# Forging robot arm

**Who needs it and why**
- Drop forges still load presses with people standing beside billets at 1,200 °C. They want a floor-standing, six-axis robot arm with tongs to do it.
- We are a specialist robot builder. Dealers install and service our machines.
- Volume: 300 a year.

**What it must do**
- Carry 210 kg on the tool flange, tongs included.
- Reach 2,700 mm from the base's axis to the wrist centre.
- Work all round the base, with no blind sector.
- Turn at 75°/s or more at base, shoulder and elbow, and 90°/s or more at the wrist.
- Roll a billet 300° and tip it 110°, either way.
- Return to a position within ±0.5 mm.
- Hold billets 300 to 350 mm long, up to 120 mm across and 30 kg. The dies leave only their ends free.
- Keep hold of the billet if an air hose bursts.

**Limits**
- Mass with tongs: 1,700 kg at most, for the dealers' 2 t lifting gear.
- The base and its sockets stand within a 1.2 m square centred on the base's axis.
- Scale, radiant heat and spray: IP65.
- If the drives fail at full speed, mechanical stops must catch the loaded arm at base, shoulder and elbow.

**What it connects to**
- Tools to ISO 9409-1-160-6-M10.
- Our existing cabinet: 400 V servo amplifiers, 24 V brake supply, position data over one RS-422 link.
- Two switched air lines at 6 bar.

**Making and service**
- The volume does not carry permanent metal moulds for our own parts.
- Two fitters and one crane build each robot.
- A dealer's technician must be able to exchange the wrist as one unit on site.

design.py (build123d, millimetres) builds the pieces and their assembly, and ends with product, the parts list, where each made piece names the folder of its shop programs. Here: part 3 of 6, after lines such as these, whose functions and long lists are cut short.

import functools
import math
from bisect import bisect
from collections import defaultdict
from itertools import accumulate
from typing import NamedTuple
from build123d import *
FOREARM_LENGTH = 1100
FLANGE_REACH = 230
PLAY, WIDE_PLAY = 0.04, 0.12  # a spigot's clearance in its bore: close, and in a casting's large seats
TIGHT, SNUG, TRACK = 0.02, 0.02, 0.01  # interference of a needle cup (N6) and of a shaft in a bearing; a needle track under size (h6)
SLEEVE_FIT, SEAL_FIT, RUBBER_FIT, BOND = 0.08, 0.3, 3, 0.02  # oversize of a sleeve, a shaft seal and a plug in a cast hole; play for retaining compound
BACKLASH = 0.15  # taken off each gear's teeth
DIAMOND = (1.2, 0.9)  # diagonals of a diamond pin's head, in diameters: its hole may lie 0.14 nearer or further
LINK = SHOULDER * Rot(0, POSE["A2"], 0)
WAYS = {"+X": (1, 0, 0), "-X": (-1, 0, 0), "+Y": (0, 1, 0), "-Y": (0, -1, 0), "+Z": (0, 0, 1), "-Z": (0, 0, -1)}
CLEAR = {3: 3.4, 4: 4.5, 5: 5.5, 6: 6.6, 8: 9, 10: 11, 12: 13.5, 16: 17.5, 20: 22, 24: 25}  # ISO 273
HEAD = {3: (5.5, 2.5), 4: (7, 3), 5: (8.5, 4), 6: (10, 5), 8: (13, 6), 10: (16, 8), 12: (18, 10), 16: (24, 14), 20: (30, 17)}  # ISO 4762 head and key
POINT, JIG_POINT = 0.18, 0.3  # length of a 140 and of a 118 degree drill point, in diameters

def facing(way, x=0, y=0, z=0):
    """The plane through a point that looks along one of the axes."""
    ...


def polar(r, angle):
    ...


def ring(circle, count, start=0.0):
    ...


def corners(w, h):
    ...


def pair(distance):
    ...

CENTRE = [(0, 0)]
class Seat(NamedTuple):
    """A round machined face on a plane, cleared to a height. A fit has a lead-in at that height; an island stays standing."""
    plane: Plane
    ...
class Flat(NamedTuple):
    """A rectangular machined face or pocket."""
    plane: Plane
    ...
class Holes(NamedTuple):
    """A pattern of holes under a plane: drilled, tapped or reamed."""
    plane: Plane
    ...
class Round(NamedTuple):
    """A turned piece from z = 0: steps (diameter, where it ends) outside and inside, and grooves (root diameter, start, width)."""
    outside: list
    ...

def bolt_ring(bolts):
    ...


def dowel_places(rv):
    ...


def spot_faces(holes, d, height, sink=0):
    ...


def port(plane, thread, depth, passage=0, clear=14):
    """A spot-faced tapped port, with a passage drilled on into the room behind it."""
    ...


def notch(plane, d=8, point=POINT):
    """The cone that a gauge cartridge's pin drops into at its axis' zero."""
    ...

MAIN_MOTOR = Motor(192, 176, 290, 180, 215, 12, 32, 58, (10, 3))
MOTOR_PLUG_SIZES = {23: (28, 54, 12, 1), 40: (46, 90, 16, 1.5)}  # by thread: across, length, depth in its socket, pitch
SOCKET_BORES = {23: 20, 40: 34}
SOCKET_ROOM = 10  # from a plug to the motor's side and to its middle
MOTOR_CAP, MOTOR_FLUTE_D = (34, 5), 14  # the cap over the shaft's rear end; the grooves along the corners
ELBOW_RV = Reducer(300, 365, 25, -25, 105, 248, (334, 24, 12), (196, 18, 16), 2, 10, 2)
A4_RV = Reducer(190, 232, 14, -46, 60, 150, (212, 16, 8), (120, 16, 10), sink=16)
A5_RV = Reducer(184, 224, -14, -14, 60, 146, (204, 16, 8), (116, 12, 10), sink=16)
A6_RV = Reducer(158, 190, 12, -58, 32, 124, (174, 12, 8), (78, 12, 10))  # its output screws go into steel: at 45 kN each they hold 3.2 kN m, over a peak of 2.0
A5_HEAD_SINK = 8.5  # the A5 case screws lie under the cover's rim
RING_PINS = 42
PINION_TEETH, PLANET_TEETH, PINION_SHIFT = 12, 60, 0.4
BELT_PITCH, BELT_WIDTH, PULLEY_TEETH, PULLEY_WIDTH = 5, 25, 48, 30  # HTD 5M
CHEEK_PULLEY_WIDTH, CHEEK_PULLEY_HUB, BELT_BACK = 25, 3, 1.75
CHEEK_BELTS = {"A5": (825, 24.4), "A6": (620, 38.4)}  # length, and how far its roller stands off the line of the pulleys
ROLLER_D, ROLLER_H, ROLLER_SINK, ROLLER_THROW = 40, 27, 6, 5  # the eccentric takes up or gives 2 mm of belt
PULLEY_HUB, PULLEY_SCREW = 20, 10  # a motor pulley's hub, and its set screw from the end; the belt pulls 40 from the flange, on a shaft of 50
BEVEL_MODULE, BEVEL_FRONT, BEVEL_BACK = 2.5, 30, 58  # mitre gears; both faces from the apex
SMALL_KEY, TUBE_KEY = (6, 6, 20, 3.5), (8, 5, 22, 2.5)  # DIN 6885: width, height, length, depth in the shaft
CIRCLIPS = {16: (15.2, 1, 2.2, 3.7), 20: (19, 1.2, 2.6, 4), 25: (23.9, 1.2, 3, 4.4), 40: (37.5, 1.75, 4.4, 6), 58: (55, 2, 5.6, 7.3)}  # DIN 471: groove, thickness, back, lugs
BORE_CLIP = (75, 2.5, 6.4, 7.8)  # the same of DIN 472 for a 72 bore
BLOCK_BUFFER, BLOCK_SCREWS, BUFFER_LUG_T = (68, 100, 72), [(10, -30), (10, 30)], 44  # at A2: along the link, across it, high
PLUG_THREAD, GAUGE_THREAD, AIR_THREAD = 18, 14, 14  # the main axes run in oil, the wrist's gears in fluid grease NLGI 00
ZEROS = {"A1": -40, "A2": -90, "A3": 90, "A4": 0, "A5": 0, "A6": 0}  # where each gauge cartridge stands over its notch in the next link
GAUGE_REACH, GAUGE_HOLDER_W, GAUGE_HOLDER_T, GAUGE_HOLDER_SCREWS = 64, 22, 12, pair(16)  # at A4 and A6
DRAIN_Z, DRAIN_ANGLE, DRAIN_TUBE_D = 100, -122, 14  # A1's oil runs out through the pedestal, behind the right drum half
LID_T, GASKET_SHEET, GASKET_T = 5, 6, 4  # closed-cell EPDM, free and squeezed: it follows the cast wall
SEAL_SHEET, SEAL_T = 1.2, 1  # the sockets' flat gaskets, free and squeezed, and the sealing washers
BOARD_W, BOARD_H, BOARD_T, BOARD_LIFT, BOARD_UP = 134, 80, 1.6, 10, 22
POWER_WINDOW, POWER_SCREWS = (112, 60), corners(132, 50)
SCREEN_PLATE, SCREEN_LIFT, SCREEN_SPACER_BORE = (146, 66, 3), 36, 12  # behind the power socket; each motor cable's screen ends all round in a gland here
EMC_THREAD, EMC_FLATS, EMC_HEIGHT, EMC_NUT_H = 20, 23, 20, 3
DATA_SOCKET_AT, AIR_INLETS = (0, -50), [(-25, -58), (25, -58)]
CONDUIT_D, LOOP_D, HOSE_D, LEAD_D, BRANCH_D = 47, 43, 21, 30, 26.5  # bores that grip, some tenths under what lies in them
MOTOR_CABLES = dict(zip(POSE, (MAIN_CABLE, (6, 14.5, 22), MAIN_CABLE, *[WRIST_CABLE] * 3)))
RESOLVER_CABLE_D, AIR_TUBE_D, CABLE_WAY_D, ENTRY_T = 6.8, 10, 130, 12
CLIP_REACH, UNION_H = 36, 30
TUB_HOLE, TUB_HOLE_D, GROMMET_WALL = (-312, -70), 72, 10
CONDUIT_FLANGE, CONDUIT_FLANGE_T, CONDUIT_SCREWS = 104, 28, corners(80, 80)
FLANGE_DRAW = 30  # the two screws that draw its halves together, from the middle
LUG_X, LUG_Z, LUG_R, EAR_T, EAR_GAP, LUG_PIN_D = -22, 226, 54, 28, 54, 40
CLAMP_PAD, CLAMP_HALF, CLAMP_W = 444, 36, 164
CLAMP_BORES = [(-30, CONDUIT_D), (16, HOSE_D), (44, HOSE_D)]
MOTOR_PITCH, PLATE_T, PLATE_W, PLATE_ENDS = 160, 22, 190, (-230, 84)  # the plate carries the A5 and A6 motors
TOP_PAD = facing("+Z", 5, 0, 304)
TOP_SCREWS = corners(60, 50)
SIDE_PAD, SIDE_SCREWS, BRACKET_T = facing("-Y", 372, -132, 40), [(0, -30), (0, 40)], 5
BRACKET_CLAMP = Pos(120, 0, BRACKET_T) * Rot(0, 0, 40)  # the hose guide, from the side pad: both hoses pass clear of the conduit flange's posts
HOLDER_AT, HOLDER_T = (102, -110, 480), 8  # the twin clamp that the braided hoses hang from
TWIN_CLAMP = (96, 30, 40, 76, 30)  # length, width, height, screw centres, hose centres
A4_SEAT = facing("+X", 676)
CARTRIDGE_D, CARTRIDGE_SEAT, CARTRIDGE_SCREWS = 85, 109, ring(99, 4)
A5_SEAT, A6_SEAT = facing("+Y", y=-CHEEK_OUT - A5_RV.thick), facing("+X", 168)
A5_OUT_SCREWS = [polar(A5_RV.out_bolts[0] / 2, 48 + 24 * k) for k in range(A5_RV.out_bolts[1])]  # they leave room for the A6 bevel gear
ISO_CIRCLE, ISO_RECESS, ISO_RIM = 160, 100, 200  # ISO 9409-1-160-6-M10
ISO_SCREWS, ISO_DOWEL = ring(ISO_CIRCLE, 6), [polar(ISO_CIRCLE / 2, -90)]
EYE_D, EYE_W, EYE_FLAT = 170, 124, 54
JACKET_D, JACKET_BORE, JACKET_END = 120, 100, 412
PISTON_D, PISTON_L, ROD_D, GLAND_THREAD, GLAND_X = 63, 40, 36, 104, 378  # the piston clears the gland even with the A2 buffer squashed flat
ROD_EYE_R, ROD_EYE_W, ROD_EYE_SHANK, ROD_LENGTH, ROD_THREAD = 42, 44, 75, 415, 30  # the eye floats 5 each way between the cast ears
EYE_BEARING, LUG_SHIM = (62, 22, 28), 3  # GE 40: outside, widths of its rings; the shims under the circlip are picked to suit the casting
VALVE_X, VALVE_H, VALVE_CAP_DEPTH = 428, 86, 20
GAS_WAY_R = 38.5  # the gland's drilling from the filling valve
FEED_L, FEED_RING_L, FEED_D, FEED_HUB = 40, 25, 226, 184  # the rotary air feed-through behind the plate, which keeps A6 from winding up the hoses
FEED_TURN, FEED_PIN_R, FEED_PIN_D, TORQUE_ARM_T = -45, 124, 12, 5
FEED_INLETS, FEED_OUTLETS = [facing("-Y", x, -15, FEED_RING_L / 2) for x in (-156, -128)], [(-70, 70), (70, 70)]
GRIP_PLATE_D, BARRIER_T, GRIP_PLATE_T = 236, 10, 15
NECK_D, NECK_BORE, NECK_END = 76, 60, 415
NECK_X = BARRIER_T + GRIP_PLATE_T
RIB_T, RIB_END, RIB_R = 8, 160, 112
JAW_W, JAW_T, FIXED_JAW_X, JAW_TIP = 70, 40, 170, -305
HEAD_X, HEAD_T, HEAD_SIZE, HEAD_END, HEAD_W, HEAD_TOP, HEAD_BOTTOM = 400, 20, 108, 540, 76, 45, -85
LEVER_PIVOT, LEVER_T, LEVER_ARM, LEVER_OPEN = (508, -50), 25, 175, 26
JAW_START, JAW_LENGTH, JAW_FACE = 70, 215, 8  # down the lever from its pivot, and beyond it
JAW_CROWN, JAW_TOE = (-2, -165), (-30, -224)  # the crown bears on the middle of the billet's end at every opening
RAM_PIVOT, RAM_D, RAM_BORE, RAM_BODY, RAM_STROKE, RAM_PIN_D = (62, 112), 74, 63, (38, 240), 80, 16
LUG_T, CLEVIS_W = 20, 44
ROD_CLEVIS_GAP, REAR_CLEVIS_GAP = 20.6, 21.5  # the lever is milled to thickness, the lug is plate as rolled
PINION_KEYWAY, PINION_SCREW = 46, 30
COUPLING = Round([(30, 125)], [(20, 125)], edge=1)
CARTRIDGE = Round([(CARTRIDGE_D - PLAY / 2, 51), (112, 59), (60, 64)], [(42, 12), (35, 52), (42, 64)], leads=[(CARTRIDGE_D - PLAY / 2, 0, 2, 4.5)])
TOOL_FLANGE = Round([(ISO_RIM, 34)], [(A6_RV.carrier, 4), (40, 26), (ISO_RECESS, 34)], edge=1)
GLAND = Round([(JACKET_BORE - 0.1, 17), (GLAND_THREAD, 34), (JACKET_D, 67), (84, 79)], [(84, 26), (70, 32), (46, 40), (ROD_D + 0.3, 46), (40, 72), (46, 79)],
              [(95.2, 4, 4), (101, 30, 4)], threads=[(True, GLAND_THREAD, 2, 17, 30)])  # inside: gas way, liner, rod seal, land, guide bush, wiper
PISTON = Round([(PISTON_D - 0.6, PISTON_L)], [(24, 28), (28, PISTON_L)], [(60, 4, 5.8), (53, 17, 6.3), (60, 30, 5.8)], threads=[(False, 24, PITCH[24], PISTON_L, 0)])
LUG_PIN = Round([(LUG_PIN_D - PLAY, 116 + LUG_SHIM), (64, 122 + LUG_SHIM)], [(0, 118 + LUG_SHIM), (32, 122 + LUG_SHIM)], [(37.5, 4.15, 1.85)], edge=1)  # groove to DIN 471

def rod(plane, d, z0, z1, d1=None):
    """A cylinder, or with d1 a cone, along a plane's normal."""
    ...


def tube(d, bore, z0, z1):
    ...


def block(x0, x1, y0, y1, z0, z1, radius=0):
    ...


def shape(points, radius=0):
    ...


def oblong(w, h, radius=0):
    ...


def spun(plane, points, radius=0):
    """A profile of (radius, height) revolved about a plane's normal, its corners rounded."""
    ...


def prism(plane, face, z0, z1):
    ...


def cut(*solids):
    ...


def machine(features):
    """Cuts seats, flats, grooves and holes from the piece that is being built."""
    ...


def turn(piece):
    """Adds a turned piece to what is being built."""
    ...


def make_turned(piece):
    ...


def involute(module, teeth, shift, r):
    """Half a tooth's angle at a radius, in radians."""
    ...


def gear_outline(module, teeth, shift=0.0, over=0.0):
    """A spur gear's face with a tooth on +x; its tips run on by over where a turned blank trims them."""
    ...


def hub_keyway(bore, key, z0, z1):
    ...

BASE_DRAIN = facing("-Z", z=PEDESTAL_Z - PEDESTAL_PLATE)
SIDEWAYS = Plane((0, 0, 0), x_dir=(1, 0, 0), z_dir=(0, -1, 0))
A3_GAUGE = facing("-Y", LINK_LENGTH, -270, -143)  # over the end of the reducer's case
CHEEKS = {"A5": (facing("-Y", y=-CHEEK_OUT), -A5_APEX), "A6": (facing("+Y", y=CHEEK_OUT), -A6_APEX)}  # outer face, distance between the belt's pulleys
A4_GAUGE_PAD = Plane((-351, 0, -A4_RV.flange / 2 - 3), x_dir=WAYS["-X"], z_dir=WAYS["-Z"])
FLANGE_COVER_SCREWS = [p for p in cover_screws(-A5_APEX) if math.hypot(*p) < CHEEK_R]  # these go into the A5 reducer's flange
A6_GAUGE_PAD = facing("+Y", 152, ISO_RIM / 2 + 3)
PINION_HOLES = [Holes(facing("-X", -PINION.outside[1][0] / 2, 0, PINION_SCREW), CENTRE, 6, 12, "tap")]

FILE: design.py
FLANGE_TOP = facing("+Z", z=TOOL_FLANGE.outside[-1][1])
FLANGE_BOLTS = Holes(FLANGE_TOP.offset(-19), bolt_ring(A6_RV.out_bolts), CLEAR[10], 12)
FLANGE_CUTS = [*spot_faces(FLANGE_BOLTS, 18, 12), FLANGE_BOLTS, Holes(FLANGE_TOP, ISO_SCREWS, 10, 18, "tap"), Holes(FLANGE_TOP, ISO_DOWEL, 10, 12, "ream")]
A6_NOTCH = facing("+X", ISO_RIM / 2, 0, FLANGE_TOP.origin.Z + A6_GAUGE_PAD.origin.X + GAUGE_REACH - FLANGE_REACH)
FLANGE_NOTCH = notch(A6_NOTCH, point=JIG_POINT)
GAUGE_HOLDER_CUTS = [Holes(facing("+Z", z=GAUGE_HOLDER_T), GAUGE_HOLDER_SCREWS, 6.1, GAUGE_HOLDER_T + 1),
                     Holes(facing("+Z", GAUGE_REACH, 0, GAUGE_HOLDER_T), CENTRE, GAUGE_THREAD, GAUGE_HOLDER_T + 1, "tap")]
CARTRIDGE_HOLES = [Holes(facing("+Z", z=CARTRIDGE.outside[1][1]), CARTRIDGE_SCREWS, CLEAR[5], 9)]


def make_drilled(piece, features):
    with BuildPart() as part:
        turn(piece)
        machine(features)
    return part.part


def cut_teeth(module, teeth, z0, z1, shift=0.0):
    gaps = Face(Wire.make_circle(module * (teeth / 2 + 4)), [gear_outline(module, teeth, shift, 0.2).outer_wire()])
    cut(prism(Plane.XY, gaps, z0, z1))


def make_pinion(piece, rv):
    with BuildPart() as pinion:
        turn(piece)
        cut_teeth(rv.module, PINION_TEETH, piece.outside[-2][1] - 1, piece.outside[-1][1] + 1, PINION_SHIFT)
        hub_keyway(MAIN_MOTOR.shaft, MAIN_MOTOR.key, 0, PINION_KEYWAY)
        machine(PINION_HOLES)
    return pinion.part


def gauge_holder_outline():
    with BuildSketch() as outline:
        with Locations((GAUGE_REACH / 2 - 2, 0)):
            RectangleRounded(GAUGE_REACH + GAUGE_HOLDER_W + 4, GAUGE_HOLDER_W, 4)
    return outline.sketch


def make_coupling():
    with BuildPart() as coupling:
        turn(COUPLING)
        hub_keyway(COUPLING.inside[0][0], SMALL_KEY, 0, COUPLING.inside[0][1])
    return coupling.part


# ================================================================ counterbalance
BREATHER = Holes(facing("-Y", EYE_FLAT - 9, -65, EYE_W / 2), CENTRE, 10, 7, "ream", JIG_POINT)
EYE_CUTS = [Flat(facing("+X", EYE_FLAT, 0, EYE_W / 2), EYE_D + 60, EYE_W + 70, EYE_D / 2 - EYE_FLAT + 1), *spot_faces(BREATHER, 24, 16),
            Holes(facing("+X", EYE_FLAT, -20, EYE_W / 2), CENTRE, 5, 9), BREATHER._replace(d=6, depth=51, kind="drill"), BREATHER]  # the breather
LINER_HOLES = [Holes(facing(way, 0, side * 37, 344), CENTRE, 6, 8) for way, side in (("-Y", -1), ("+Y", 1))]  # the gas passes here into the room round the liner
VALVE_SEAT = facing("+Y", 0, JACKET_D / 2 - 3, VALVE_X - GLAND_X)
GLAND_CUTS = [*port(VALVE_SEAT, GAUGE_THREAD, 11, 22), Holes(facing("-Z", 0, GAS_WAY_R, GLAND.inside[0][1]), CENTRE, 5, VALVE_X - GLAND_X - GLAND.inside[0][1])]
EYE_SHOULDER = (ROD_EYE_W - EYE_BEARING[1]) / 2
ROD_EYE_CUTS = [Seat(facing("+Z", z=-1), EYE_BEARING[0] - 5, ROD_EYE_W + 1), Seat(facing("+Z", z=EYE_SHOULDER), EYE_BEARING[0], ROD_EYE_W - EYE_SHOULDER, True),
                Holes(facing("-X", -ROD_EYE_SHANK, 0, ROD_EYE_W / 2), CENTRE, 24, ROD_THREAD + 9, "tap")]
NIPPLE_SEAT = facing("+Z", z=LUG_PIN.inside[0][1])  # grease for the seat that the eye's bearing floats on
LUG_PIN_HOLES = [Holes(NIPPLE_SEAT, CENTRE, 10, 9, "tap"), Holes(NIPPLE_SEAT, CENTRE, 5, 59), Holes(facing("+X", LUG_PIN_D / 2, 0, NIPPLE_SEAT.origin.Z - 57), CENTRE, 3, 20)]


def rod_eye_outline():
    with BuildSketch() as outline:
        Circle(ROD_EYE_R)
        Rectangle(ROD_EYE_SHANK, 50, align=(Align.MAX, Align.CENTER))
        fillet(outline.vertices().filter_by_position(Axis.X, -ROD_EYE_R, -1), 15)
    return outline.sketch


def make_rod_eye():
    with BuildPart() as eye:
        extrude(rod_eye_outline(), ROD_EYE_W)
        machine(ROD_EYE_CUTS)
    return eye.part


# ================================================================ conduit and hose holders
FLANGE_DRAW_SCREW = Holes(facing("+Y", FLANGE_DRAW, CONDUIT_FLANGE / 2, CONDUIT_FLANGE_T / 2), CENTRE, CLEAR[5], CONDUIT_FLANGE / 2 + 1)
FLANGE_CLAMP_CUTS = [Holes(facing("+Z", z=CONDUIT_FLANGE_T), CONDUIT_SCREWS[1::2], CLEAR[8], CONDUIT_FLANGE_T + 1), FLANGE_DRAW_SCREW,
                     Holes(facing("-Y", -FLANGE_DRAW, 0, CONDUIT_FLANGE_T / 2), CENTRE, 5, 20, "tap")]
BRACKET_HOLES = [Holes(Plane(BRACKET_CLAMP), pair(TWIN_CLAMP[3]), 6, BRACKET_T + 2, "tap")]
HOLDER_TURN = 30
HOLDER_FACE = Plane(facing("-Y", HOLDER_AT[0], HOLDER_AT[1] + TWIN_CLAMP[2] / 2, HOLDER_AT[2]).location * Rot(0, 0, HOLDER_TURN))
HOLDER_FOOT, HOLDER_BEND_R = (TOP_PAD.origin.X - 45, TOP_PAD.origin.X + 45, 40), 16  # x limits, reach past the middle plane
HOLDER_KNEE = TOP_PAD.origin.Z + HOLDER_T + HOLDER_BEND_R


def conduit_flange_outline():
    """One half: two close round the conduit once it is laid."""
    with BuildSketch() as outline:
        Rectangle(CONDUIT_FLANGE, CONDUIT_FLANGE / 2, align=(Align.CENTER, Align.MIN))
        fillet(outline.vertices().group_by(Axis.Y)[-1], 10)
        Circle(CONDUIT_D / 2, mode=Mode.SUBTRACT)
    return outline.sketch

def hose_bracket_outline():
    with BuildSketch() as outline:
        with Locations((0, 5)):
            RectangleRounded(26, 100, 10)
        Rectangle(BRACKET_CLAMP.position.X, 30, align=(Align.MIN, Align.CENTER))
        with Locations(Pos(0, 0, -BRACKET_T) * BRACKET_CLAMP):
            RectangleRounded(*TWIN_CLAMP[:2], 6)
        with Locations(*SIDE_SCREWS):
            Circle(CLEAR[8] / 2, mode=Mode.SUBTRACT)
    return outline.sketch


def clamp_outline():
    with BuildSketch() as outline:
        Rectangle(CLAMP_W, CLAMP_HALF, align=(Align.CENTER, Align.MIN))
        fillet(outline.vertices().group_by(Axis.Y)[-1], 4)
        with Locations(*[(u, 0) for u, _ in CLAMP_BORES[:1]]):
            Circle(CONDUIT_D / 2, mode=Mode.SUBTRACT)
        with Locations(*[(u, 0) for u, _ in CLAMP_BORES[1:]]):
            Circle(HOSE_D / 2, mode=Mode.SUBTRACT)
    return outline.sketch


def clamp_holes(clamp):
    _, length, screws = clamp
    return [Holes(facing("+Y", 0, CLAMP_HALF, length / 2), [(v, u) for u, v in screws], CLEAR[8], CLAMP_HALF + 1)]


def make_clamp_half(clamp):
    with BuildPart() as half:
        extrude(clamp_outline(), clamp[1])
        machine(clamp_holes(clamp))
    return half.part


def holder_arm():
    """The upright of the hose holder as (x, z), from the end of its bend."""
    tip = [HOLDER_FACE.from_local_coords(p) for p in ((-56, -24), (56, -24), (56, 24))]
    rear, front, _ = HOLDER_FOOT
    return [(front, HOLDER_KNEE), (front, HOLDER_KNEE + 40), *[(p.X, p.Z) for p in tip], (rear, HOLDER_KNEE + 70), (rear, HOLDER_KNEE)]


def make_hose_holder():
    rear, front, toe = HOLDER_FOOT
    outer, floor, outside_r = HOLDER_FACE.origin.Y, TOP_PAD.origin.Z, HOLDER_BEND_R + HOLDER_T
    with BuildPart() as holder:
        with BuildSketch(Plane.YZ.offset(rear)):
            with Locations((outer + outside_r, HOLDER_KNEE)):
                Circle(outside_r)
                Circle(HOLDER_BEND_R, mode=Mode.SUBTRACT)
                Rectangle(outside_r, outside_r, align=Align.MAX, mode=Mode.INTERSECT)
            with Locations((outer + outside_r, floor)):
                Rectangle(toe - outer - outside_r, HOLDER_T, align=Align.MIN)
        extrude(amount=front - rear)
        add(prism(SIDEWAYS, shape(holder_arm()), -outer - HOLDER_T, -outer))
        machine([Holes(TOP_PAD.offset(HOLDER_T), TOP_SCREWS, CLEAR[8], HOLDER_T), Holes(HOLDER_FACE, pair(TWIN_CLAMP[3]), CLEAR[6], HOLDER_T)])
    return holder.part


# ================================================================ gripper
BARRIER = Round([(ISO_RECESS - 0.1, 6), (GRIP_PLATE_D + 6, BARRIER_T + 6), (NECK_BORE - 0.4, BARRIER_T + 14)], [(40, BARRIER_T + 14)])
BARRIER_HOLES = [Holes(facing("+Z", z=BARRIER.outside[1][1]), ISO_SCREWS + ISO_DOWEL, CLEAR[10], BARRIER_T + 1),
                 Holes(facing("+Z", z=BARRIER.outside[1][1]), FEED_OUTLETS, 23, BARRIER_T + 1)]
GRIP_PLATE_HOLES = [Holes(facing("+Z", z=GRIP_PLATE_T), ISO_SCREWS, CLEAR[10], GRIP_PLATE_T + 1), Holes(facing("+Z", z=GRIP_PLATE_T), ISO_DOWEL, 10, GRIP_PLATE_T + 1, "ream"),
                    Holes(facing("+Z", z=GRIP_PLATE_T), FEED_OUTLETS, 23, GRIP_PLATE_T + 1)]
NECK = Round([(NECK_D, NECK_END - NECK_X)], [(NECK_BORE, NECK_END - NECK_X)], edge=0)
HEAD_CUTS = [Holes(facing("+Z", z=LEVER_T), [LEVER_PIVOT], 25, LEVER_T + 1, "ream")]
LEVER_EYE = polar(LEVER_ARM, 94)
LEVER_CUTS = [Seat(facing("+Z", z=-1), 30, LEVER_T + 1, True), Holes(facing("+Z", z=LEVER_T), [LEVER_EYE], RAM_PIN_D, LEVER_T + 1, "ream"),
              *[Seat(facing(way, *LEVER_EYE, (LEVER_T + side * LUG_T) / 2), 76, 6) for way, side in (("+Z", 1), ("-Z", -1))]]
FIXED_JAW_CUTS = [Seat(facing("+X", FIXED_JAW_X - 1, 0, JAW_W / 2), NECK_D + 0.4, JAW_T + 2)]
RAM_LUG_CUTS = [Holes(facing("+Z", z=LUG_T), [RAM_PIVOT], RAM_PIN_D, LUG_T + 1, "ream")]


def gripper_plate_outline():
    with BuildSketch() as outline:
        Circle(GRIP_PLATE_D / 2)
        Circle(NECK_BORE / 2, mode=Mode.SUBTRACT)
    return outline.sketch


def rib_outline():
    root = NECK_D / 2
    return shape([(NECK_X + 8, root), (RIB_END, root), (RIB_END, root + 8), (NECK_X + 10, RIB_R), (NECK_X, RIB_R), (NECK_X, root + 8)])


def ram_lug_outline():
    x, z = RAM_PIVOT
    outline = shape([(NECK_X + 8, NECK_D / 2), (x + 60, NECK_D / 2), (x + 18, z - 48), (x + 18, z + 18), (x - 18, z + 18), (NECK_X, z - 14), (NECK_X, NECK_D / 2 + 8)])
    return outline.fillet_2d(14, outline.vertices().group_by(Axis.Y)[-1])


def head_plate_outline():
    with BuildSketch() as outline:
        RectangleRounded(HEAD_SIZE, HEAD_SIZE, 8)
        Circle(NECK_D / 2 + 0.2, mode=Mode.SUBTRACT)
    return outline.sketch


def head_cheek_outline():
    root = HEAD_X + HEAD_T
    outline = shape([(root, -HEAD_TOP), (root + 50, HEAD_BOTTOM), (HEAD_END, HEAD_BOTTOM), (HEAD_END, 0), (HEAD_END - 35, HEAD_TOP), (root, HEAD_TOP)])
    return outline.fillet_2d(12, outline.vertices().filter_by_position(Axis.X, root + 1, HEAD_END))


def lever_outline():
    """It ends on top of the jaw, so that nothing of it stands in the tongs' mouth."""
    x, y = LEVER_EYE
    with BuildSketch() as outline:
        Polygon((JAW_FACE, -JAW_START), (JAW_FACE + JAW_T - 10, -JAW_START), (30, 16), (x + 18, y + 18), (x - 18, y + 18), (-30, 16), (-30, -16), align=None)
        fillet(outline.vertices().filter_by_position(Axis.Y, 1 - JAW_START, 300), 14)
    return outline.sketch


def jaw_outline():
    """The moving jaw from the side: a hollow that clears the billet's edge, the crown, and the toe that goes under the billet."""
    top, tip, back, (crown, level), (toe, ledge) = -JAW_START, -JAW_START - JAW_LENGTH, JAW_FACE + JAW_T, JAW_CROWN, JAW_TOE
    rounded = {(JAW_FACE + 10, top - 38): 20, (crown - 2, level): 60, (JAW_FACE, ledge + 8): 8, (back - 18, tip + 28): 11}
    hollow, apex, root, heel = rounded
    outline = shape([(JAW_FACE, top), (JAW_FACE, top - 14), hollow, apex, root, (toe, ledge), (toe, ledge - 18), (-6, tip), (back - 18, tip), heel,
                     (back, tip + 40), (back, top - 10), (back - 10, top)])
    for corner, radius in rounded.items():
        outline = outline.fillet_2d(radius, [outline.vertices().sort_by_distance(corner)[0]])
    return outline


def fixed_jaw_outline():
    x0, x1 = FIXED_JAW_X, FIXED_JAW_X + JAW_T
    outline = shape([(x0, -22), (x0, JAW_TIP), (x1 + 14, JAW_TIP), (x1 + 14, JAW_TIP + 24), (x1, JAW_TIP + 40), (x1, -105), (x1 - 10, -90), (x1 - 10, -22)])
    return outline.fillet_2d(11, [v for v in outline.vertices() if round(v.Y) in (JAW_TIP + 40, -90)])


TORQUE_ARM_SCREWS = bolt_ring(A6_RV.case_bolts)[5:7]


def torque_arm_outline():
    """It lies under two screws of the A6 reducer, and its slot holds the pin of the feed-through's ring."""
    with BuildSketch() as outline:
        Polygon((-60, -34), (-60, 34), (-96, 34), (-FEED_PIN_R - 16, 16), (-FEED_PIN_R - 16, -16), (-96, -34), align=None)
        fillet(outline.vertices().filter_by_position(Axis.X, -200, -70), 6)
        Circle(A6_RV.body / 2 + 0.5, mode=Mode.SUBTRACT)
        with Locations(*TORQUE_ARM_SCREWS):
            Circle(CLEAR[8] / 2, mode=Mode.SUBTRACT)
        with Locations((-FEED_PIN_R, 0)):
            SlotCenterToCenter(4, FEED_PIN_D + 0.6, mode=Mode.SUBTRACT)
    return outline.sketch


def make_profiled(outline, thickness, features=()):
    with BuildPart() as part:
        extrude(outline, thickness, dir=(0, 0, 1))
        machine(features)
    return part.part


# ================================================================ bought parts
def hexagon(across, z0, z1):
    return prism(Plane.XY, shape(ring(across / math.cos(math.radians(30)), 6)), z0, z1)


@functools.cache
def make_screw(d, length):
    head, key = HEAD[d]
    with BuildPart() as screw:
        add(spun(Plane.XY, [(0, -length), (d / 2, -length), (d / 2, 0), (head / 2, 0), (head / 2, 0.9 * d), (0.44 * head, d), (0, d)]))
        cut(hexagon(key, 0.45 * d, d))
    return screw.part


def make_hex_screw(d, length):
    with BuildPart() as screw:
        add([rod(Plane.XY, d, -length, 0), hexagon(13, 0, 5.3)])  # ISO 4017
    return screw.part


@functools.cache
def make_nut(d):
    across, height = {6: (10, 5.2), 3: (5.5, 2.4), AIR_THREAD: (19, 5), EMC_THREAD: (EMC_FLATS, EMC_NUT_H)}[d]  # ISO 4032
    with BuildPart() as nut:
        add(hexagon(across, 0, height))
        cut(rod(Plane.XY, d, 0, height))
    return nut.part


@functools.cache
def make_ring(d, bore, width):
    """A bearing ring, bush, seal or pin, drawn plain."""
    return make_turned(Round([(d, width)], [(bore, width)], edge=0))


def make_guide_ring():
    root, _, width = PISTON.grooves[0]
    with BuildPart() as band:
        add(tube(PISTON_D - PLAY, root, 0.1, width - 0.1))
        cut(block(0, PISTON_D, -1, 1, 0, width))
    return band.part


def make_eye_bearing():
    """Its ball is."""
    d, outer, inner = EYE_BEARING
    with BuildPart() as ball:
        add([tube(d + SNUG, LUG_PIN_D, -outer / 2, outer / 2), tube(LUG_PIN_D + 7, LUG_PIN_D, -inner / 2, inner / 2)])
    return ball.part


def make_circlip(shaft):
    groove, thickness, back, lug = CIRCLIPS[shaft]
    with BuildPart() as clip:
        with BuildSketch():
            with Locations((0, 0.2 * back)):
                Circle(groove / 2 + 0.8 * back)
            Rectangle(3 * lug, groove, align=(Align.CENTER, Align.MAX))
            Circle(groove / 2 + lug, mode=Mode.INTERSECT)
            Circle(groove / 2, mode=Mode.SUBTRACT)
            Rectangle(0.9 * lug, groove, align=(Align.CENTER, Align.MAX), mode=Mode.SUBTRACT)
            with Locations(*[(side * lug, -groove / 2 - 0.35 * lug) for side in (-1, 1)]):
                Circle(0.22 * lug, mode=Mode.SUBTRACT)
        extrude(amount=thickness)
    return clip.part


def make_bore_circlip():
    groove, thickness, back, lug = BORE_CLIP
    with BuildPart() as clip:
        with BuildSketch():
            Circle(groove / 2)
            with Locations((0, -0.2 * back)):
                Circle(groove / 2 - 0.8 * back, mode=Mode.SUBTRACT)
            with Locations((0, -groove / 2)):
                Rectangle(3 * lug, 2 * lug)
            Circle(groove / 2, mode=Mode.INTERSECT)
            Rectangle(1.2 * lug, groove, align=(Align.CENTER, Align.MAX), mode=Mode.SUBTRACT)
            with Locations(*[(side * lug, 0.65 * lug - groove / 2) for side in (-1, 1)]):
                Circle(0.2 * lug, mode=Mode.SUBTRACT)
        extrude(amount=thickness)
    return clip.part


@functools.cache
def make_o_ring(groove, cord=3):
    """The bore squeezes it by a fifth, ISO 3601-2."""
    root, _, width = groove
    with BuildPart() as seal:
        with Locations((0, 0, width / 2)):
            Torus((root + cord) / 2, cord / 2)
    return seal.part


@functools.cache
def make_key(key):
    with BuildPart() as part:
        with BuildSketch():
            SlotOverall(key[2], key[0])
        extrude(amount=key[1])
    return part.part


@functools.cache
def make_stud_part(thread, length, d, height, key=0, bore=0):
    """A plug, buffer, gauge cartridge or hose fitting: a body on a threaded stud."""
    with BuildPart() as part:
        add(spun(Plane.XY, [(bore / 2, -length), (thread / 2, -length), (thread / 2, 0), (d / 2, 0), (d / 2, height - 1), (d / 2 - 1, height), (bore / 2, height)]))
        if key >= d:
            add(hexagon(key + 1, 0, 8) - rod(Plane.XY, thread, 0, 8))
        elif key:
            cut(hexagon(key, height - 7, height))
    return part.part


def make_gauge_cartridge(pin):
    with BuildPart() as cartridge:
        add(make_stud_part(GAUGE_THREAD, 8, 18, 22, 18))
        add(spun(Plane.XY, [(0, -pin), (2.5, 2.5 - pin), (2.5, 0), (0, 0)]))
    return cartridge.part


def make_block_buffer():
    """Polyurethane cast on a tapped steel plate."""
    length, width, height = BLOCK_BUFFER
    with BuildPart() as buffer:
        add(prism(Plane.XY, oblong(length, width, 4), 0, height))
        cut(*[rod(facing("+Z", *p), 8, 0, 14) for p in BLOCK_SCREWS])
    return buffer.part


def make_grease_nipple():
    with BuildPart() as nipple:
        add(spun(Plane.XY, [(0, -6), (5, -6), (5, 9), (8, 10), (8, 12), (0, 12)]))  # DIN 3404
        add(hexagon(17, 0, 6))
    return nipple.part


ELBOW_PORT = facing("+X", 13, 0, BASE_DRAIN.origin.Z - DRAIN_Z)


def make_drain_elbow():
    with BuildPart() as elbow:
        add([rod(Plane.XY, PLUG_THREAD, -12, 0), block(-13, 13, -13, 13, 0, ELBOW_PORT.origin.Z + 13, 2)])
        cut(rod(Plane.XY, 10, -12, ELBOW_PORT.origin.Z), rod(ELBOW_PORT, DRAIN_TUBE_D, -13, 0))
    return elbow.part


def make_drain_tube(end):
    with BuildPart() as pipe:
        add([tube(DRAIN_TUBE_D, 10, -9, end - 10), hexagon(17, end - 16, end)])
    return pipe.part


def motor_sockets(m):
    """Mouth and thread of a motor's power and resolver sockets, which look toward its flange."""
    offsets = [(size, MOTOR_PLUG_SIZES[size][0] / 2 + SOCKET_ROOM) for size in (m.plug, 23)]
    return [(facing("+Z", m.body / 2 + off, side * off, m.back - m.length), size) for side, (size, off) in zip((1, -1), offsets)]


@functools.cache
def make_motor(m):
    """Housing, stator, rotor, brake and resolver of a servo motor."""
    room, gap, half = m.body - 24, 0.52 * m.body, m.body / 2
    stack, brake_z, resolver_z = (92 - m.length, -36), (42 - m.length, 72 - m.length), (12 - m.length, 34 - m.length)
    with BuildPart() as housing:
        with BuildSketch():
            Rectangle(m.flange, m.flange)
            Circle(m.circle / 2 + 1.4 * m.screw, mode=Mode.INTERSECT)
        extrude(amount=-m.ear)
        for size, z0, z1 in ((m.body - 4, -m.length, -m.ear), (m.body, *stack), (m.body, 4 - m.length, brake_z[1] + 8)):
            with BuildSketch(Plane.XY.offset(z0)):
                Rectangle(size, size)
                Rectangle(m.circle - HEAD[m.screw][0] - 4, m.circle - HEAD[m.screw][0] - 4, rotation=45, mode=Mode.INTERSECT)
            extrude(amount=z1 - z0)
        add(rod(Plane.XY, m.pilot - PLAY, 0, 4))
        add(rod(Plane.XY, MOTOR_CAP[0] - 2, -m.length - MOTOR_CAP[1], -m.length, MOTOR_CAP[0]))
        cut(*[rod(facing("+Z", *p), MOTOR_FLUTE_D, *stack) for p in ring(m.circle - HEAD[m.screw][0] + 2, 4, 45)])
        for socket, size in motor_sockets(m):
            (x, y, z), (across, _, depth, _) = socket.origin, MOTOR_PLUG_SIZES[size]
            add(block(half - 3, x + across / 2, y - across / 2, y + across / 2, z - 18 - across, z - 22, 3))
            add(rod(socket, size, -24, 0))
            cut(rod(socket, SOCKET_BORES[size], -depth - 1, 0))
        cut(spun(Plane.XY, [(0, 5), (m.shaft / 2 + 2.55, 5), (m.shaft / 2 + 2.55, -22), (room / 2, -22), (room / 2, stack[0] - 4), (m.shaft / 2 + 2.55, stack[0] - 4),
                            (m.shaft / 2 + 2.55, brake_z[1]), (room / 2, brake_z[1]), (room / 2, brake_z[0]), (36, brake_z[0]), (36, 6 - m.length), (0, 6 - m.length)]))
        with BuildSketch():
            with Locations(*ring(m.circle, 4, 45)):
                SlotCenterToCenter(2 * m.slide, CLEAR[m.screw], rotation=90) if m.slide else Circle(CLEAR[m.screw] / 2)
        extrude(amount=-m.ear, mode=Mode.SUBTRACT)
    with BuildPart() as rotor:
        add(spun(Plane.XY, [(0, 10 - m.length), (m.shaft / 2 + 2.5, 10 - m.length), (m.shaft / 2 + 2.5, stack[0] - 3.8), (gap / 2, stack[0] - 3.8), (gap / 2, -22.2),
                            (m.shaft / 2 + 2.5, -22.2), (m.shaft / 2 + 2.5, 5), (m.shaft / 2, 5), (m.shaft / 2, m.shaft_length - 1), (m.shaft / 2 - 1, m.shaft_length), (0, m.shaft_length)]))
        add(block(0, m.shaft / 2 + m.key[1], -m.key[0] / 2, m.key[0] / 2, 20, 47))
    rings = [Pos(0, 0, z0) * make_ring(d, bore, z1 - z0) for d, bore, (z0, z1) in ((room, gap + 2, stack), (room, m.shaft + 6, brake_z), (72, m.shaft + 6, resolver_z))]
    return dict(zip(("housing", "rotor", "stator", "brake", "resolver"), (housing.part, rotor.part, *rings)))


@functools.cache
def make_motor_plug(size=23):
    """A straight round plug, from the mouth of its socket."""
    across, length, depth, _ = MOTOR_PLUG_SIZES[size]
    r, nose = across / 2, SOCKET_BORES[size] / 2 - 0.1
    with BuildPart() as plug:
        add(spun(Plane.XY, [(0, -depth), (nose, -depth), (nose, 0), (size / 2, 0), (size / 2, 2 - depth), (r - 1, 2 - depth), (r, 3 - depth), (r, depth), (r - 2, depth + 1),
                            (r - 2, length - 6), (r - 5, length), (0, length)]))
        add(hexagon(across - 3, length - 18, length - 8))
    return plug.part


def crank_circle(rv):
    return rv.module * (PINION_TEETH + PLANET_TEETH)


DISC_Z, DISC_T = (28, 51), 22  # from a main reducer's rear


@functools.cache
def make_main_reducer(rv):
    """The parts of a two-stage cycloidal reducer."""
    pins, s, seat = rv.carrier / 2 - 2, rv.rear, rv.carrier / 2 + 12
    eye = 0.375 * crank_circle(rv)
    cranks, journal = ring(crank_circle(rv), 3), 0.6 * eye
    with BuildPart() as case:
        add(spun(Plane.XY, [(seat, s), (rv.body / 2 - WIDE_PLAY / 2, s), (rv.body / 2 - WIDE_PLAY / 2, 0), (rv.flange / 2, 0), (rv.flange / 2, rv.thick), (rv.body / 2, rv.thick), (rv.body / 2, rv.out - 7),
                            (seat, rv.out - 7), (seat, s + 75), (pins, s + 75), (pins, s + 26), (seat, s + 26)]))
        add([rod(facing("+Z", *p), rv.pin, s + 27, s + 74) for p in ring(2 * pins, RING_PINS)])
        machine([Holes(facing("+Z", z=rv.thick), bolt_ring(rv.case_bolts), CLEAR[rv.case_bolts[2]], rv.thick)])
        if rv.dowels:
            cut(*[rod(facing("+Z", *p), rv.dowels[0], 0, rv.thick) for p in dowel_places(rv)])
        if rv is ELBOW_RV:
            machine([notch(facing("+Z", *polar(-A3_GAUGE.origin.Z, ZEROS["A3"] - 90), rv.out - 7))])
    with BuildPart() as carrier:
        add(tube(2 * pins - 24, 46, s, s + 26))
        add(spun(Plane.XY, [(23, s + 75), (pins - 12, s + 75), (pins - 12, s + 99.1), (rv.carrier / 2 - WIDE_PLAY / 2, s + 99.1), (rv.carrier / 2 - WIDE_PLAY / 2, rv.out), (23, rv.out)]))
        add([rod(facing("+Z", *p), eye - 2 * rv.throw - 3, s + 20, s + 80) for p in ring(crank_circle(rv), 3, 60)])
        cut(*[rod(facing("+Z", *p), journal + 0.1, s, s + 100) for p in cranks])
        cut(*[rod(facing("+Z", *p), rv.out_bolts[2], rv.out - 32, rv.out) for p in bolt_ring(rv.out_bolts)])
    with BuildPart() as disc:
        lobes, path = RING_PINS - 1, []
        for k in range(12 * lobes + 1):
            t = 2 * math.pi * k / (12 * lobes)
            centre = Vector(pins * math.cos(t) - rv.throw * math.cos(RING_PINS * t), pins * math.sin(t) - rv.throw * math.sin(RING_PINS * t))
            normal = Vector(pins * math.cos(t) - rv.throw * RING_PINS * math.cos(RING_PINS * t), pins * math.sin(t) - rv.throw * RING_PINS * math.sin(RING_PINS * t)).normalized()
            path.append(centre - normal * (rv.pin / 2 + BACKLASH))
        extrude(Face(Wire([Edge.make_spline(path[12 * k:12 * k + 13]) for k in range(lobes)])), DISC_T, dir=(0, 0, 1))
        cut(*[rod(facing("+Z", *p), eye, 0, DISC_T) for p in ring(crank_circle(rv), 6) + CENTRE])
    with BuildPart() as crank:
        add(rod(Plane.XY, journal, s - 6, s + 99.8))
        for side, z in zip((1, -1), DISC_Z):
            add(rod(facing("+Z", side * rv.throw), eye - 0.1, s + z, s + z + DISC_T))
        add(prism(Plane.XY, Rot(0, 0, 180 / PLANET_TEETH) * gear_outline(rv.module, PLANET_TEETH, -PINION_SHIFT), s - 22, s - 5))
    return {"case": case.part, "carrier": carrier.part, "disc": disc.part, "crank": crank.part,
            "bearing": make_ring(2 * seat, 2 * pins - 23.9, 24), "seal": make_ring(2 * seat, rv.carrier - 3, 14)}


@functools.cache
def make_wrist_reducer(rv):
    """Case, output carrier and input shaft of a wrist reducer."""
    shaft, bore = {A4_RV: (74, 58), A5_RV: (30, 0), A6_RV: (30, 0)}[rv]
    low, high = sorted((0, rv.thick))
    r, race = rv.carrier / 2, rv.out - 30
    through = rv is not A6_RV
    with BuildPart() as case:
        add(tube(rv.body - WIDE_PLAY * (rv is not A4_RV), rv.carrier + 0.06, rv.rear, rv.out - 6))
        add(tube(rv.flange, rv.body - 4, low, high))
        cut(rod(Plane.XY, rv.carrier + 16, race - 0.05, race + 14.05))
        machine([Holes(facing("+Z", z=high), bolt_ring(rv.case_bolts), CLEAR[8], high - low)])
        if rv is A4_RV:
            machine([notch(facing("-Y", 0, -rv.flange / 2, FOREARM_LENGTH + A4_GAUGE_PAD.origin.X - GAUGE_REACH - A4_SEAT.origin.X))])
        if rv is A5_RV:
            cut(*[rod(facing("+Z", *p), 14, low, low + A5_HEAD_SINK) for p in bolt_ring(rv.case_bolts)], *[rod(facing("+Z", *p), 6, low, high) for p in FLANGE_COVER_SCREWS])
    with BuildPart() as carrier:
        add(tube(rv.carrier - PLAY, shaft + 0.1, rv.rear, rv.out))
        add(tube(rv.carrier + 15.9, r + shaft / 2, race, race + 14))
        cut(rod(Plane.XY, shaft + 10.1, rv.rear + 19.95, rv.rear + 40.05))
        for p in A5_OUT_SCREWS if rv is A5_RV else bolt_ring(rv.out_bolts):
            if through:
                cut(rod(facing("+Z", *p), CLEAR[rv.out_bolts[2]], rv.rear, rv.out), rod(facing("+Z", *p), HEAD[rv.out_bolts[2]][0] + 2, rv.rear, rv.rear + rv.sink))
            else:
                cut(rod(facing("+Z", *p), 10, rv.out - 18, rv.out))
    with BuildPart() as drive:
        add(tube(shaft, bore, rv.rear, rv.out - 12))
        add(tube(shaft + 10, shaft - 2, rv.rear + 20, rv.rear + 40))
        if bore:
            hub_keyway(bore, TUBE_KEY, rv.rear, rv.out)
            cut(rod(Plane.XY, bore + 4, rv.rear, -2), rod(Plane.XY, bore + 0.8, -2, -1.2, bore))
        else:
            shoulder = rv.rear if through else BEVEL_BACK - A6_SEAT.origin.X
            add(spun(Plane.XY, [(0, shoulder - 32), (10, shoulder - 32), (10, shoulder - 29.3), (9.5, shoulder - 29.3), (9.5, shoulder - 28), (10, shoulder - 28),
                                (10, shoulder), (13.5, shoulder), (13.5, rv.rear + 1), (0, rv.rear + 1)]))
            add(block(0, 12.5, -3, 3, shoulder - 24, shoulder - 4))
    return {"case": case.part, "carrier": carrier.part, "input": drive.part}


@functools.cache
def make_mitre_gear(teeth, bore):
    """A straight bevel gear with its apex at the origin, its hub toward +z and a tooth on +x."""
    pitch = BEVEL_MODULE * teeth / 2
    virtual, add_r = teeth * math.sqrt(2), BEVEL_MODULE / math.sqrt(2)
    inner = 0.74
    tip, root = (pitch + add_r, pitch - add_r), (pitch - 1.6 * add_r, pitch + 1.6 * add_r)
    if bore > 20:
        hub, front, key = [(32, pitch + 4), (32, BEVEL_BACK), (27.5 + SNUG / 2, BEVEL_BACK), (27.5 + SNUG / 2, BEVEL_BACK + 18), (bore / 2, BEVEL_BACK + 18)], pitch, TUBE_KEY
    else:
        hub, front, key = [(22, pitch + 5), (17.5 + SNUG / 2, pitch + 5), (17.5 + SNUG / 2, BEVEL_BACK - 1), (13.5, BEVEL_BACK - 1), (13.5, BEVEL_BACK), (bore / 2, BEVEL_BACK)], BEVEL_FRONT, SMALL_KEY
    flank = []
    for step in (-1.25, -0.5, 0, 0.5, 1.15):
        r = BEVEL_MODULE * (virtual / 2 + step)
        flank.append((step * add_r, math.degrees(math.pi / virtual - involute(BEVEL_MODULE, virtual, 0, r)) * math.sqrt(2)))
    gap = [Vector(*polar(pitch + h, 180 / teeth + side * a), pitch - h) for side, points in ((1, flank), (-1, flank[::-1])) for h, a in points]
    axis = Vector(*polar(1, 180 / teeth), 1).normalized()
    cone = pitch * math.sqrt(2)
    with BuildPart() as gear:
        add(spun(Plane.XY, [(bore / 2, front), (inner * root[0] - 1, front), (inner * root[0], inner * root[1]), (inner * tip[0], inner * tip[1]), tip, root, *hub]))
        space = Solid.make_loft([Wire.make_polygon([p * (f * cone / p.dot(axis)) for p in gap]) for f in (inner - 0.03, 1.03)], ruled=True)
        cut(*[Rot(0, 0, 360 * k / teeth) * space for k in range(teeth)])
        hub_keyway(bore, key, 0, 100)
        cut(rod(Plane.XY, bore, hub[-1][1] - 1.2, hub[-1][1], bore + 1.2))  # lead-in
    return gear.part


PULLEY_R = PULLEY_TEETH * BELT_PITCH / (2 * math.pi) - 0.572  # over the teeth, HTD 5M


@functools.cache
def make_pulley(bore, hub=0, width=PULLEY_WIDTH, flanged=True):
    """Motor pulleys have a lead-in in place of flanges, and slide into their belts."""
    with BuildPart() as pulley:
        groove = [(PULLEY_R, -2.6), (PULLEY_R - 1.5, -2.2), (PULLEY_R - 2.2, 0), (PULLEY_R - 1.5, 2.2), (PULLEY_R, 2.6)]
        add(prism(Plane.XY, shape([polar(r, 360 * k / PULLEY_TEETH + a) for k in range(PULLEY_TEETH) for r, a in groove]), 0, width))
        add(rod(Plane.XY, 27 if flanged else 42, -hub, 1))
        if flanged:
            add([rod(Plane.XY, 2 * PULLEY_R + 7, z, z + 1.5) for z in (0, width - 1.5)])
        cut(rod(Plane.XY, bore, -hub, width))
        hub_keyway(bore, SMALL_KEY if hub else TUBE_KEY, -hub, width)
        if not flanged:
            cut(rod(facing("-X", z=PULLEY_SCREW - hub), 6, 0, 22))
            cut(spun(Plane.XY, [(PULLEY_R - 3, width), (PULLEY_R + 1, width - 3), (PULLEY_R + 1, width)]))
    return pulley.part


def make_rear_belt():  # its teeth are left off
    with BuildPart() as belt:
        with BuildSketch(Plane.XY.offset((PULLEY_WIDTH - BELT_WIDTH) / 2)):
            with Locations((MOTOR_PITCH / 2, 0)):
                SlotCenterToCenter(MOTOR_PITCH, 2 * (PULLEY_R + BELT_BACK))
                SlotCenterToCenter(MOTOR_PITCH, 2 * PULLEY_R + PLAY, mode=Mode.SUBTRACT)
        extrude(amount=BELT_WIDTH)
    return belt.part


def make_cheek_belt(axis):  # its teeth are left off
    """The roller presses on the back of one strand."""
    centres, off, reach = CHEEKS[axis][1], CHEEK_BELTS[axis][1], PULLEY_R + BELT_BACK + (ROLLER_D + PLAY) / 2
    leaves = math.degrees(math.atan2(off, centres / 2) + math.acos(reach / math.hypot(off, centres / 2)))

    def loop(r):
        (x, y), (u, v) = polar(r, leaves), polar(reach - r, leaves)
        dip = [(centres / 2 - u, off - v), (centres / 2, off - reach + r), (centres / 2 + u, off - v)]
        return Face(Wire([Edge.make_three_point_arc((x, y), (-r, 0), (0, -r)), Edge.make_line((0, -r), (centres, -r)),
                          Edge.make_three_point_arc((centres, -r), (centres + r, 0), (centres - x, y)), Edge.make_line((centres - x, y), dip[2]),
                          Edge.make_three_point_arc(*dip[::-1]), Edge.make_line(dip[0], (x, y))]))

    edge = (PULLEY_WIDTH - BELT_WIDTH) / 2
    with BuildPart() as belt:
        add(prism(Plane.XY, loop(PULLEY_R + BELT_BACK), edge, CHEEK_PULLEY_WIDTH - edge))
        cut(prism(Plane.XY, loop(PULLEY_R + PLAY / 2), 0, CHEEK_PULLEY_WIDTH))
    return belt.part


def make_tension_roller():
    """From its screw."""
    middle = facing("+Z", -ROLLER_THROW)
    with BuildPart() as roller:
        add([rod(middle, 28, 0, ROLLER_H), rod(middle, ROLLER_D, 4, ROLLER_H)])
        cut(rod(Plane.XY, 8.2, 0, ROLLER_H), rod(Plane.XY, 14, ROLLER_H - ROLLER_SINK, ROLLER_H), Pos(-2.4 * ROLLER_THROW, 0) * hexagon(6, ROLLER_H - 8, ROLLER_H))
    return roller.part


def make_filling_valve():
    with BuildPart() as valve:
        add(spun(Plane.XY, [(0, -8), (7, -8), (7, 0), (12, 0), (12, 6), (9, 6), (9, VALVE_H), (0, VALVE_H)]))
        add(block(-21, 21, -21, 21, 6, 60, 3))
        add(rod(facing("+Y", z=42), 24, 0, 52))  # rupture disc
        add(spun(facing("-X", z=36), [(0, 0), (8, 0), (8, 34), (26, 34), (26, 58), (23, 58), (23, 56), (0, 56)]))  # gauge
    return valve.part


def make_floating_ring(outside, bore, width, side):
    """A ring of the bearing whose outer ring floats in its seat and is kept by the balls alone; they are one band on the inner ring."""
    with BuildPart() as race:
        add(tube(outside, bore, 0, width))
        if side == "inner":
            add(tube(outside + 8, bore, width / 3, 2 * width / 3))
        else:
            cut(rod(Plane.XY, bore + 8, width / 3 - 0.05, 2 * width / 3 + 0.05))
    return race.part


def make_breather_filter():
    with BuildPart() as disc:
        add(rod(Plane.XY, BREATHER.d + SLEEVE_FIT, -BREATHER.depth, 6 - BREATHER.depth))
    return disc.part


def make_diamond_pin(d, shank, head):
    """Its head bears along x only, and is set square to the line to the spigot or round dowel that it works with."""
    along, across = (share * d / 2 for share in DIAMOND)
    with BuildPart() as pin:
        with BuildSketch():
            Circle(d / 2)
        extrude(amount=-shank)
        with BuildSketch():
            Circle((d - PLAY) / 2)
            Polygon((along, 0), (0, across), (-along, 0), (0, -across), mode=Mode.INTERSECT)
        extrude(amount=head)
    return pin.part


def make_valve_cap():
    with BuildPart() as cap:
        add(spun(Plane.XY.offset(VALVE_H), [(0, 0), (9, 0), (9, -VALVE_CAP_DEPTH), (17, -VALVE_CAP_DEPTH), (17, 8), (14, 11), (0, 11)]))
    return cap.part


def make_rod_boot():
    folds = [(r - k * 3, 14 + 12 * k + dz) for k in range(4) for r, dz in ((57, 3), (46, 9))]
    with BuildPart() as boot:
        add(spun(Plane.XY, [(40.8, 0), (48, 0), (48, 12), *folds, (24, 64), (ROD_D / 2 + 0.1, 64), (ROD_D / 2 + 0.1, 61), *[(r - 5, z) for r, z in folds[::-1]], (40.8, 12.5)]))  # its cuff is 3 % under the gland
    return boot.part


@functools.cache
def make_pipe_clamp(size, bores, screw, half=False):
    length, width, height, centres = size[:4]
    with BuildPart() as clamp:
        add(block(-length / 2, length / 2, -width / 2, width / 2, 0, height, 2))
        cut(*[rod(facing("+Y", x, 0, height / 2), d, -width, width) for x, d in bores])
        machine([Holes(facing("+Z", z=height), pair(centres), CLEAR[screw], height)])
        if half:
            cut(block(-length, length, -width, width, height / 2, height))
    return clamp.part


def make_lead_clip(d):
    with BuildPart() as clip:
        loop = facing("+Y", CLIP_REACH, 0, d / 2 + 3)
        add(rod(loop, d + 6, -10, 10))
        add(block(-12, CLIP_REACH, -10, 10, 0, 3))
        cut(rod(loop, d, -10, 10), rod(Plane.XY, CLEAR[8], 0, 3))
    return clip.part


def make_grommet():
    with BuildPart() as grommet:
        turn(Round([(TUB_HOLE_D + RUBBER_FIT, GROMMET_WALL), (TUB_HOLE_D + 14, GROMMET_WALL + 4)], [(BRANCH_D, GROMMET_WALL + 4)], edge=1))
    return grommet.part


POWER_INSERTS = [(u, v) for v in (14, -14) for u in (-36, 0, 36)]


POWER_ENTRY = [*zip(POWER_INSERTS, [d for _, d, _ in MOTOR_CABLES.values()]), *[((u, -46), AIR_TUBE_D) for u, _ in AIR_INLETS]]
DATA_ENTRY = [((45 - 15 * k, 0), RESOLVER_CABLE_D) for k in range(6)]


def make_cable_entry(holes):
    """A rubber plate that shuts a box's cable way."""
    with BuildPart() as entry:
        add([rod(Plane.XY, CABLE_WAY_D + RUBBER_FIT, -ENTRY_T, 0), rod(Plane.XY, CABLE_WAY_D + 8, 0, 3)])
        cut(*[rod(facing("+Z", *p), d, -ENTRY_T, 3) for p, d in holes])
    return entry.part


def screen_plate_outline():
    with BuildSketch() as outline:
        RectangleRounded(*SCREEN_PLATE[:2], 6)
        with Locations(*POWER_INSERTS):
            Circle(EMC_THREAD / 2 + 0.2, mode=Mode.SUBTRACT)
        with Locations(*POWER_SCREWS):
            Circle(CLEAR[5] / 2, mode=Mode.SUBTRACT)
    return outline.sketch

def make_screen_spacer():
    with BuildPart() as spacer:
        add(hexagon(8, 0, SCREEN_LIFT))
        cut(*[rod(Plane.XY, 5, z, z + SCREEN_SPACER_BORE) for z in (0, SCREEN_LIFT - SCREEN_SPACER_BORE)])
    return spacer.part


def make_emc_gland(cable):
    """Drawn shut on its cable."""
    with BuildPart() as gland:
        add([rod(Plane.XY, EMC_THREAD, -8, EMC_HEIGHT), hexagon(EMC_FLATS, 0, 4), hexagon(EMC_FLATS, 8, EMC_HEIGHT - 3)])
        cut(rod(Plane.XY, cable, -8, EMC_HEIGHT))
    return gland.part


def make_power_socket():
    w, h = POWER_WINDOW
    with BuildPart() as socket:
        add(block(-72, 72, -36, 36, 0, 5))
        add(block(1 - w / 2, w / 2 - 1, 1 - h / 2, h / 2 - 1, -SEAL_T - LID_T - 6, 30, 3))
        cut(block(5 - w / 2, w / 2 - 5, 5 - h / 2, h / 2 - 5, 14, 30))
        machine([Holes(facing("+Z", z=5), POWER_SCREWS, CLEAR[5], 5)])
    return socket.part


def make_data_socket():
    with BuildPart() as socket:
        add(block(-16, 16, -16, 16, 0, 3))
        add([rod(Plane.XY, 20, -SEAL_T - LID_T - 6, 0), rod(Plane.XY, 23, 3, 22)])
        cut(rod(Plane.XY, 20, 9, 22))
        machine([Holes(facing("+Z", z=3), corners(24, 24), CLEAR[3], 3)])
    return socket.part


def make_socket_gasket(w, h, window, holes, screw):
    with BuildPart() as gasket:
        add(block(-w / 2, w / 2, -h / 2, h / 2, 0, SEAL_SHEET))
        cut(prism(Plane.XY, window, 0, SEAL_SHEET), *[rod(facing("+Z", *p), CLEAR[screw], 0, SEAL_SHEET) for p in holes])
    return gasket.part


def make_standoff():
    with BuildPart() as standoff:
        add(hexagon(5.5, 0, BOARD_LIFT))
        cut(rod(Plane.XY, 3, 0, BOARD_LIFT))
    return standoff.part


def make_set_screw(d, length, key):
    with BuildPart() as screw:
        add(rod(Plane.XY, d, -length, 0))
        cut(hexagon(key, -length / 2, 0))
    return screw.part


def make_air_inlet():
    with BuildPart() as inlet:
        add([hexagon(19, 0, 8), rod(Plane.XY, AIR_THREAD, -SEAL_T - LID_T - 12, 22)])
        cut(rod(Plane.XY, 8, -20, 22))
    return inlet.part


RAM_PORTS = [Plane((x, 0, RAM_D / 2 + 1), x_dir=WAYS[way], z_dir=WAYS["+Z"]) for x, way in ((RAM_BODY[0] + 14, "-Y"), (RAM_BODY[1] - 14, "+Y"))]  # close, open
VALVE_INLET, VALVE_PILOT = facing("+X", 24, 0, 14), facing("+Y", 0, 18, 22)
RAM_PISTON = RAM_BODY[1] - 30 - RAM_STROKE - 30


def make_feed_rotor():
    with BuildPart() as rotor:
        add(spun(Plane.XY, [(20, -6), (ISO_RECESS / 2 - PLAY, -6), (ISO_RECESS / 2 - PLAY, 0), (FEED_HUB / 2, 0), (FEED_HUB / 2, FEED_RING_L), (FEED_D / 2, FEED_RING_L),
                            (FEED_D / 2, FEED_L), (ISO_RECESS / 2, FEED_L), (ISO_RECESS / 2, FEED_L - 7), (20, FEED_L - 7)]))
        cut(*[rod(facing("+Z", *p), d, z, FEED_L) for points, d, z in ((ISO_SCREWS, CLEAR[10], 0), (ISO_DOWEL, 10, 0), (FEED_OUTLETS, AIR_THREAD, FEED_L - 13)) for p in points])
    return rotor.part


def make_feed_ring():
    pin = facing("+Z", *polar(FEED_PIN_R, 180 - FEED_TURN))
    with BuildPart() as stator:
        add(tube(FEED_D - 4, FEED_HUB + 0.1, 0.2, FEED_RING_L - 0.1))
        add(block(FEED_INLETS[0].origin.X - 13, -100, -15, 15, 0.2, FEED_RING_L - 0.1))
        add([rod(pin, 32, 0.2, 14), rod(pin, FEED_PIN_D, -54, 1)])
        cut(*[rod(inlet, AIR_THREAD, -13, 0) for inlet in FEED_INLETS])
    return stator.part


def clevis(x, way, gap):
    fork = block(*sorted((x - way * 16, x + way * 40)), -CLEVIS_W / 2, CLEVIS_W / 2, -17, 17, 4)
    return fork - block(*sorted((x - way * 20, x + way * 30)), -gap / 2, gap / 2, -20, 20) - rod(facing("+Y", x), RAM_PIN_D, -30, 30)


def make_ram_barrel():
    rear, front = RAM_BODY
    with BuildPart() as barrel:
        add(spun(Plane.YZ, [(0, rear), (RAM_D / 2, rear), (RAM_D / 2, rear + 28), (RAM_D / 2 - 2, rear + 28), (RAM_D / 2 - 2, front - 28), (RAM_D / 2, front - 28), (RAM_D / 2, front),
                            (22, front), (22, front + 20), (10.05, front + 20), (10.05, front - 30), (RAM_BORE / 2, front - 30), (RAM_BORE / 2, RAM_PISTON), (12, RAM_PISTON), (12, rear + 8), (0, rear + 8)]))
        add(clevis(0, 1, REAR_CLEVIS_GAP))
        add([rod(mouth, 22, -10, 0) for mouth in RAM_PORTS])
        cut(*[rod(mouth, AIR_THREAD, -12, 0) for mouth in RAM_PORTS])
    return barrel.part


def make_port_fitting(height):
    """The lock valve or the tee: a banjo on a hollow screw, with a spigot for the air line and one for the pilot hose. Its inside is."""
    with BuildPart() as fitting:
        add([rod(Plane.XY, AIR_THREAD, -9, 0), rod(Plane.XY, 22, 0, height), hexagon(17, height, height + 6), rod(VALVE_INLET, 15, -20, 0), rod(VALVE_PILOT, 9, -14, 0)])
    return fitting.part


def make_ram_rod():
    with BuildPart() as piston:
        add([rod(Plane.YZ, RAM_BORE - 0.1, RAM_PISTON, RAM_PISTON + 30), rod(Plane.YZ, 20, RAM_PISTON, RAM_LENGTH - 35)])
        add(clevis(RAM_LENGTH, -1, ROD_CLEVIS_GAP))
    return piston.part


# ================================================================ places
def aimed(frame, start, end):
    """A frame at start whose x points at end, both as (x, z) of another frame, and the distance."""
    dx, dz = end[0] - start[0], end[1] - start[1]
    return frame * Pos(start[0], 0, start[1]) * Rot(0, -math.degrees(math.atan2(dz, dx)), 0), math.hypot(dx, dz)


def at(frame, plane, z=0, spin=0):
    return frame * plane.location * Pos(0, 0, z) * Rot(0, 0, spin)


def spots(place, points, z=0):
    return [place * Pos(u, v, z) for u, v in points]


def over(frame, holes, z=0):
    return spots(at(frame, holes.plane), holes.points, z)


def point(place, x=0, y=0, z=0):
    return [round(v, 3) for v in (place * Pos(x, y, z)).position]


def way(place, x=0, y=0, z=0):
    return [round(v, 6) for v in (place * Pos(x, y, z)).position - place.position]


FLIP, QUARTER = Rot(180, 0, 0), Rot(0, 0, 90)
LUG_AT = point(LINK, LUG_X, 0, LUG_Z)
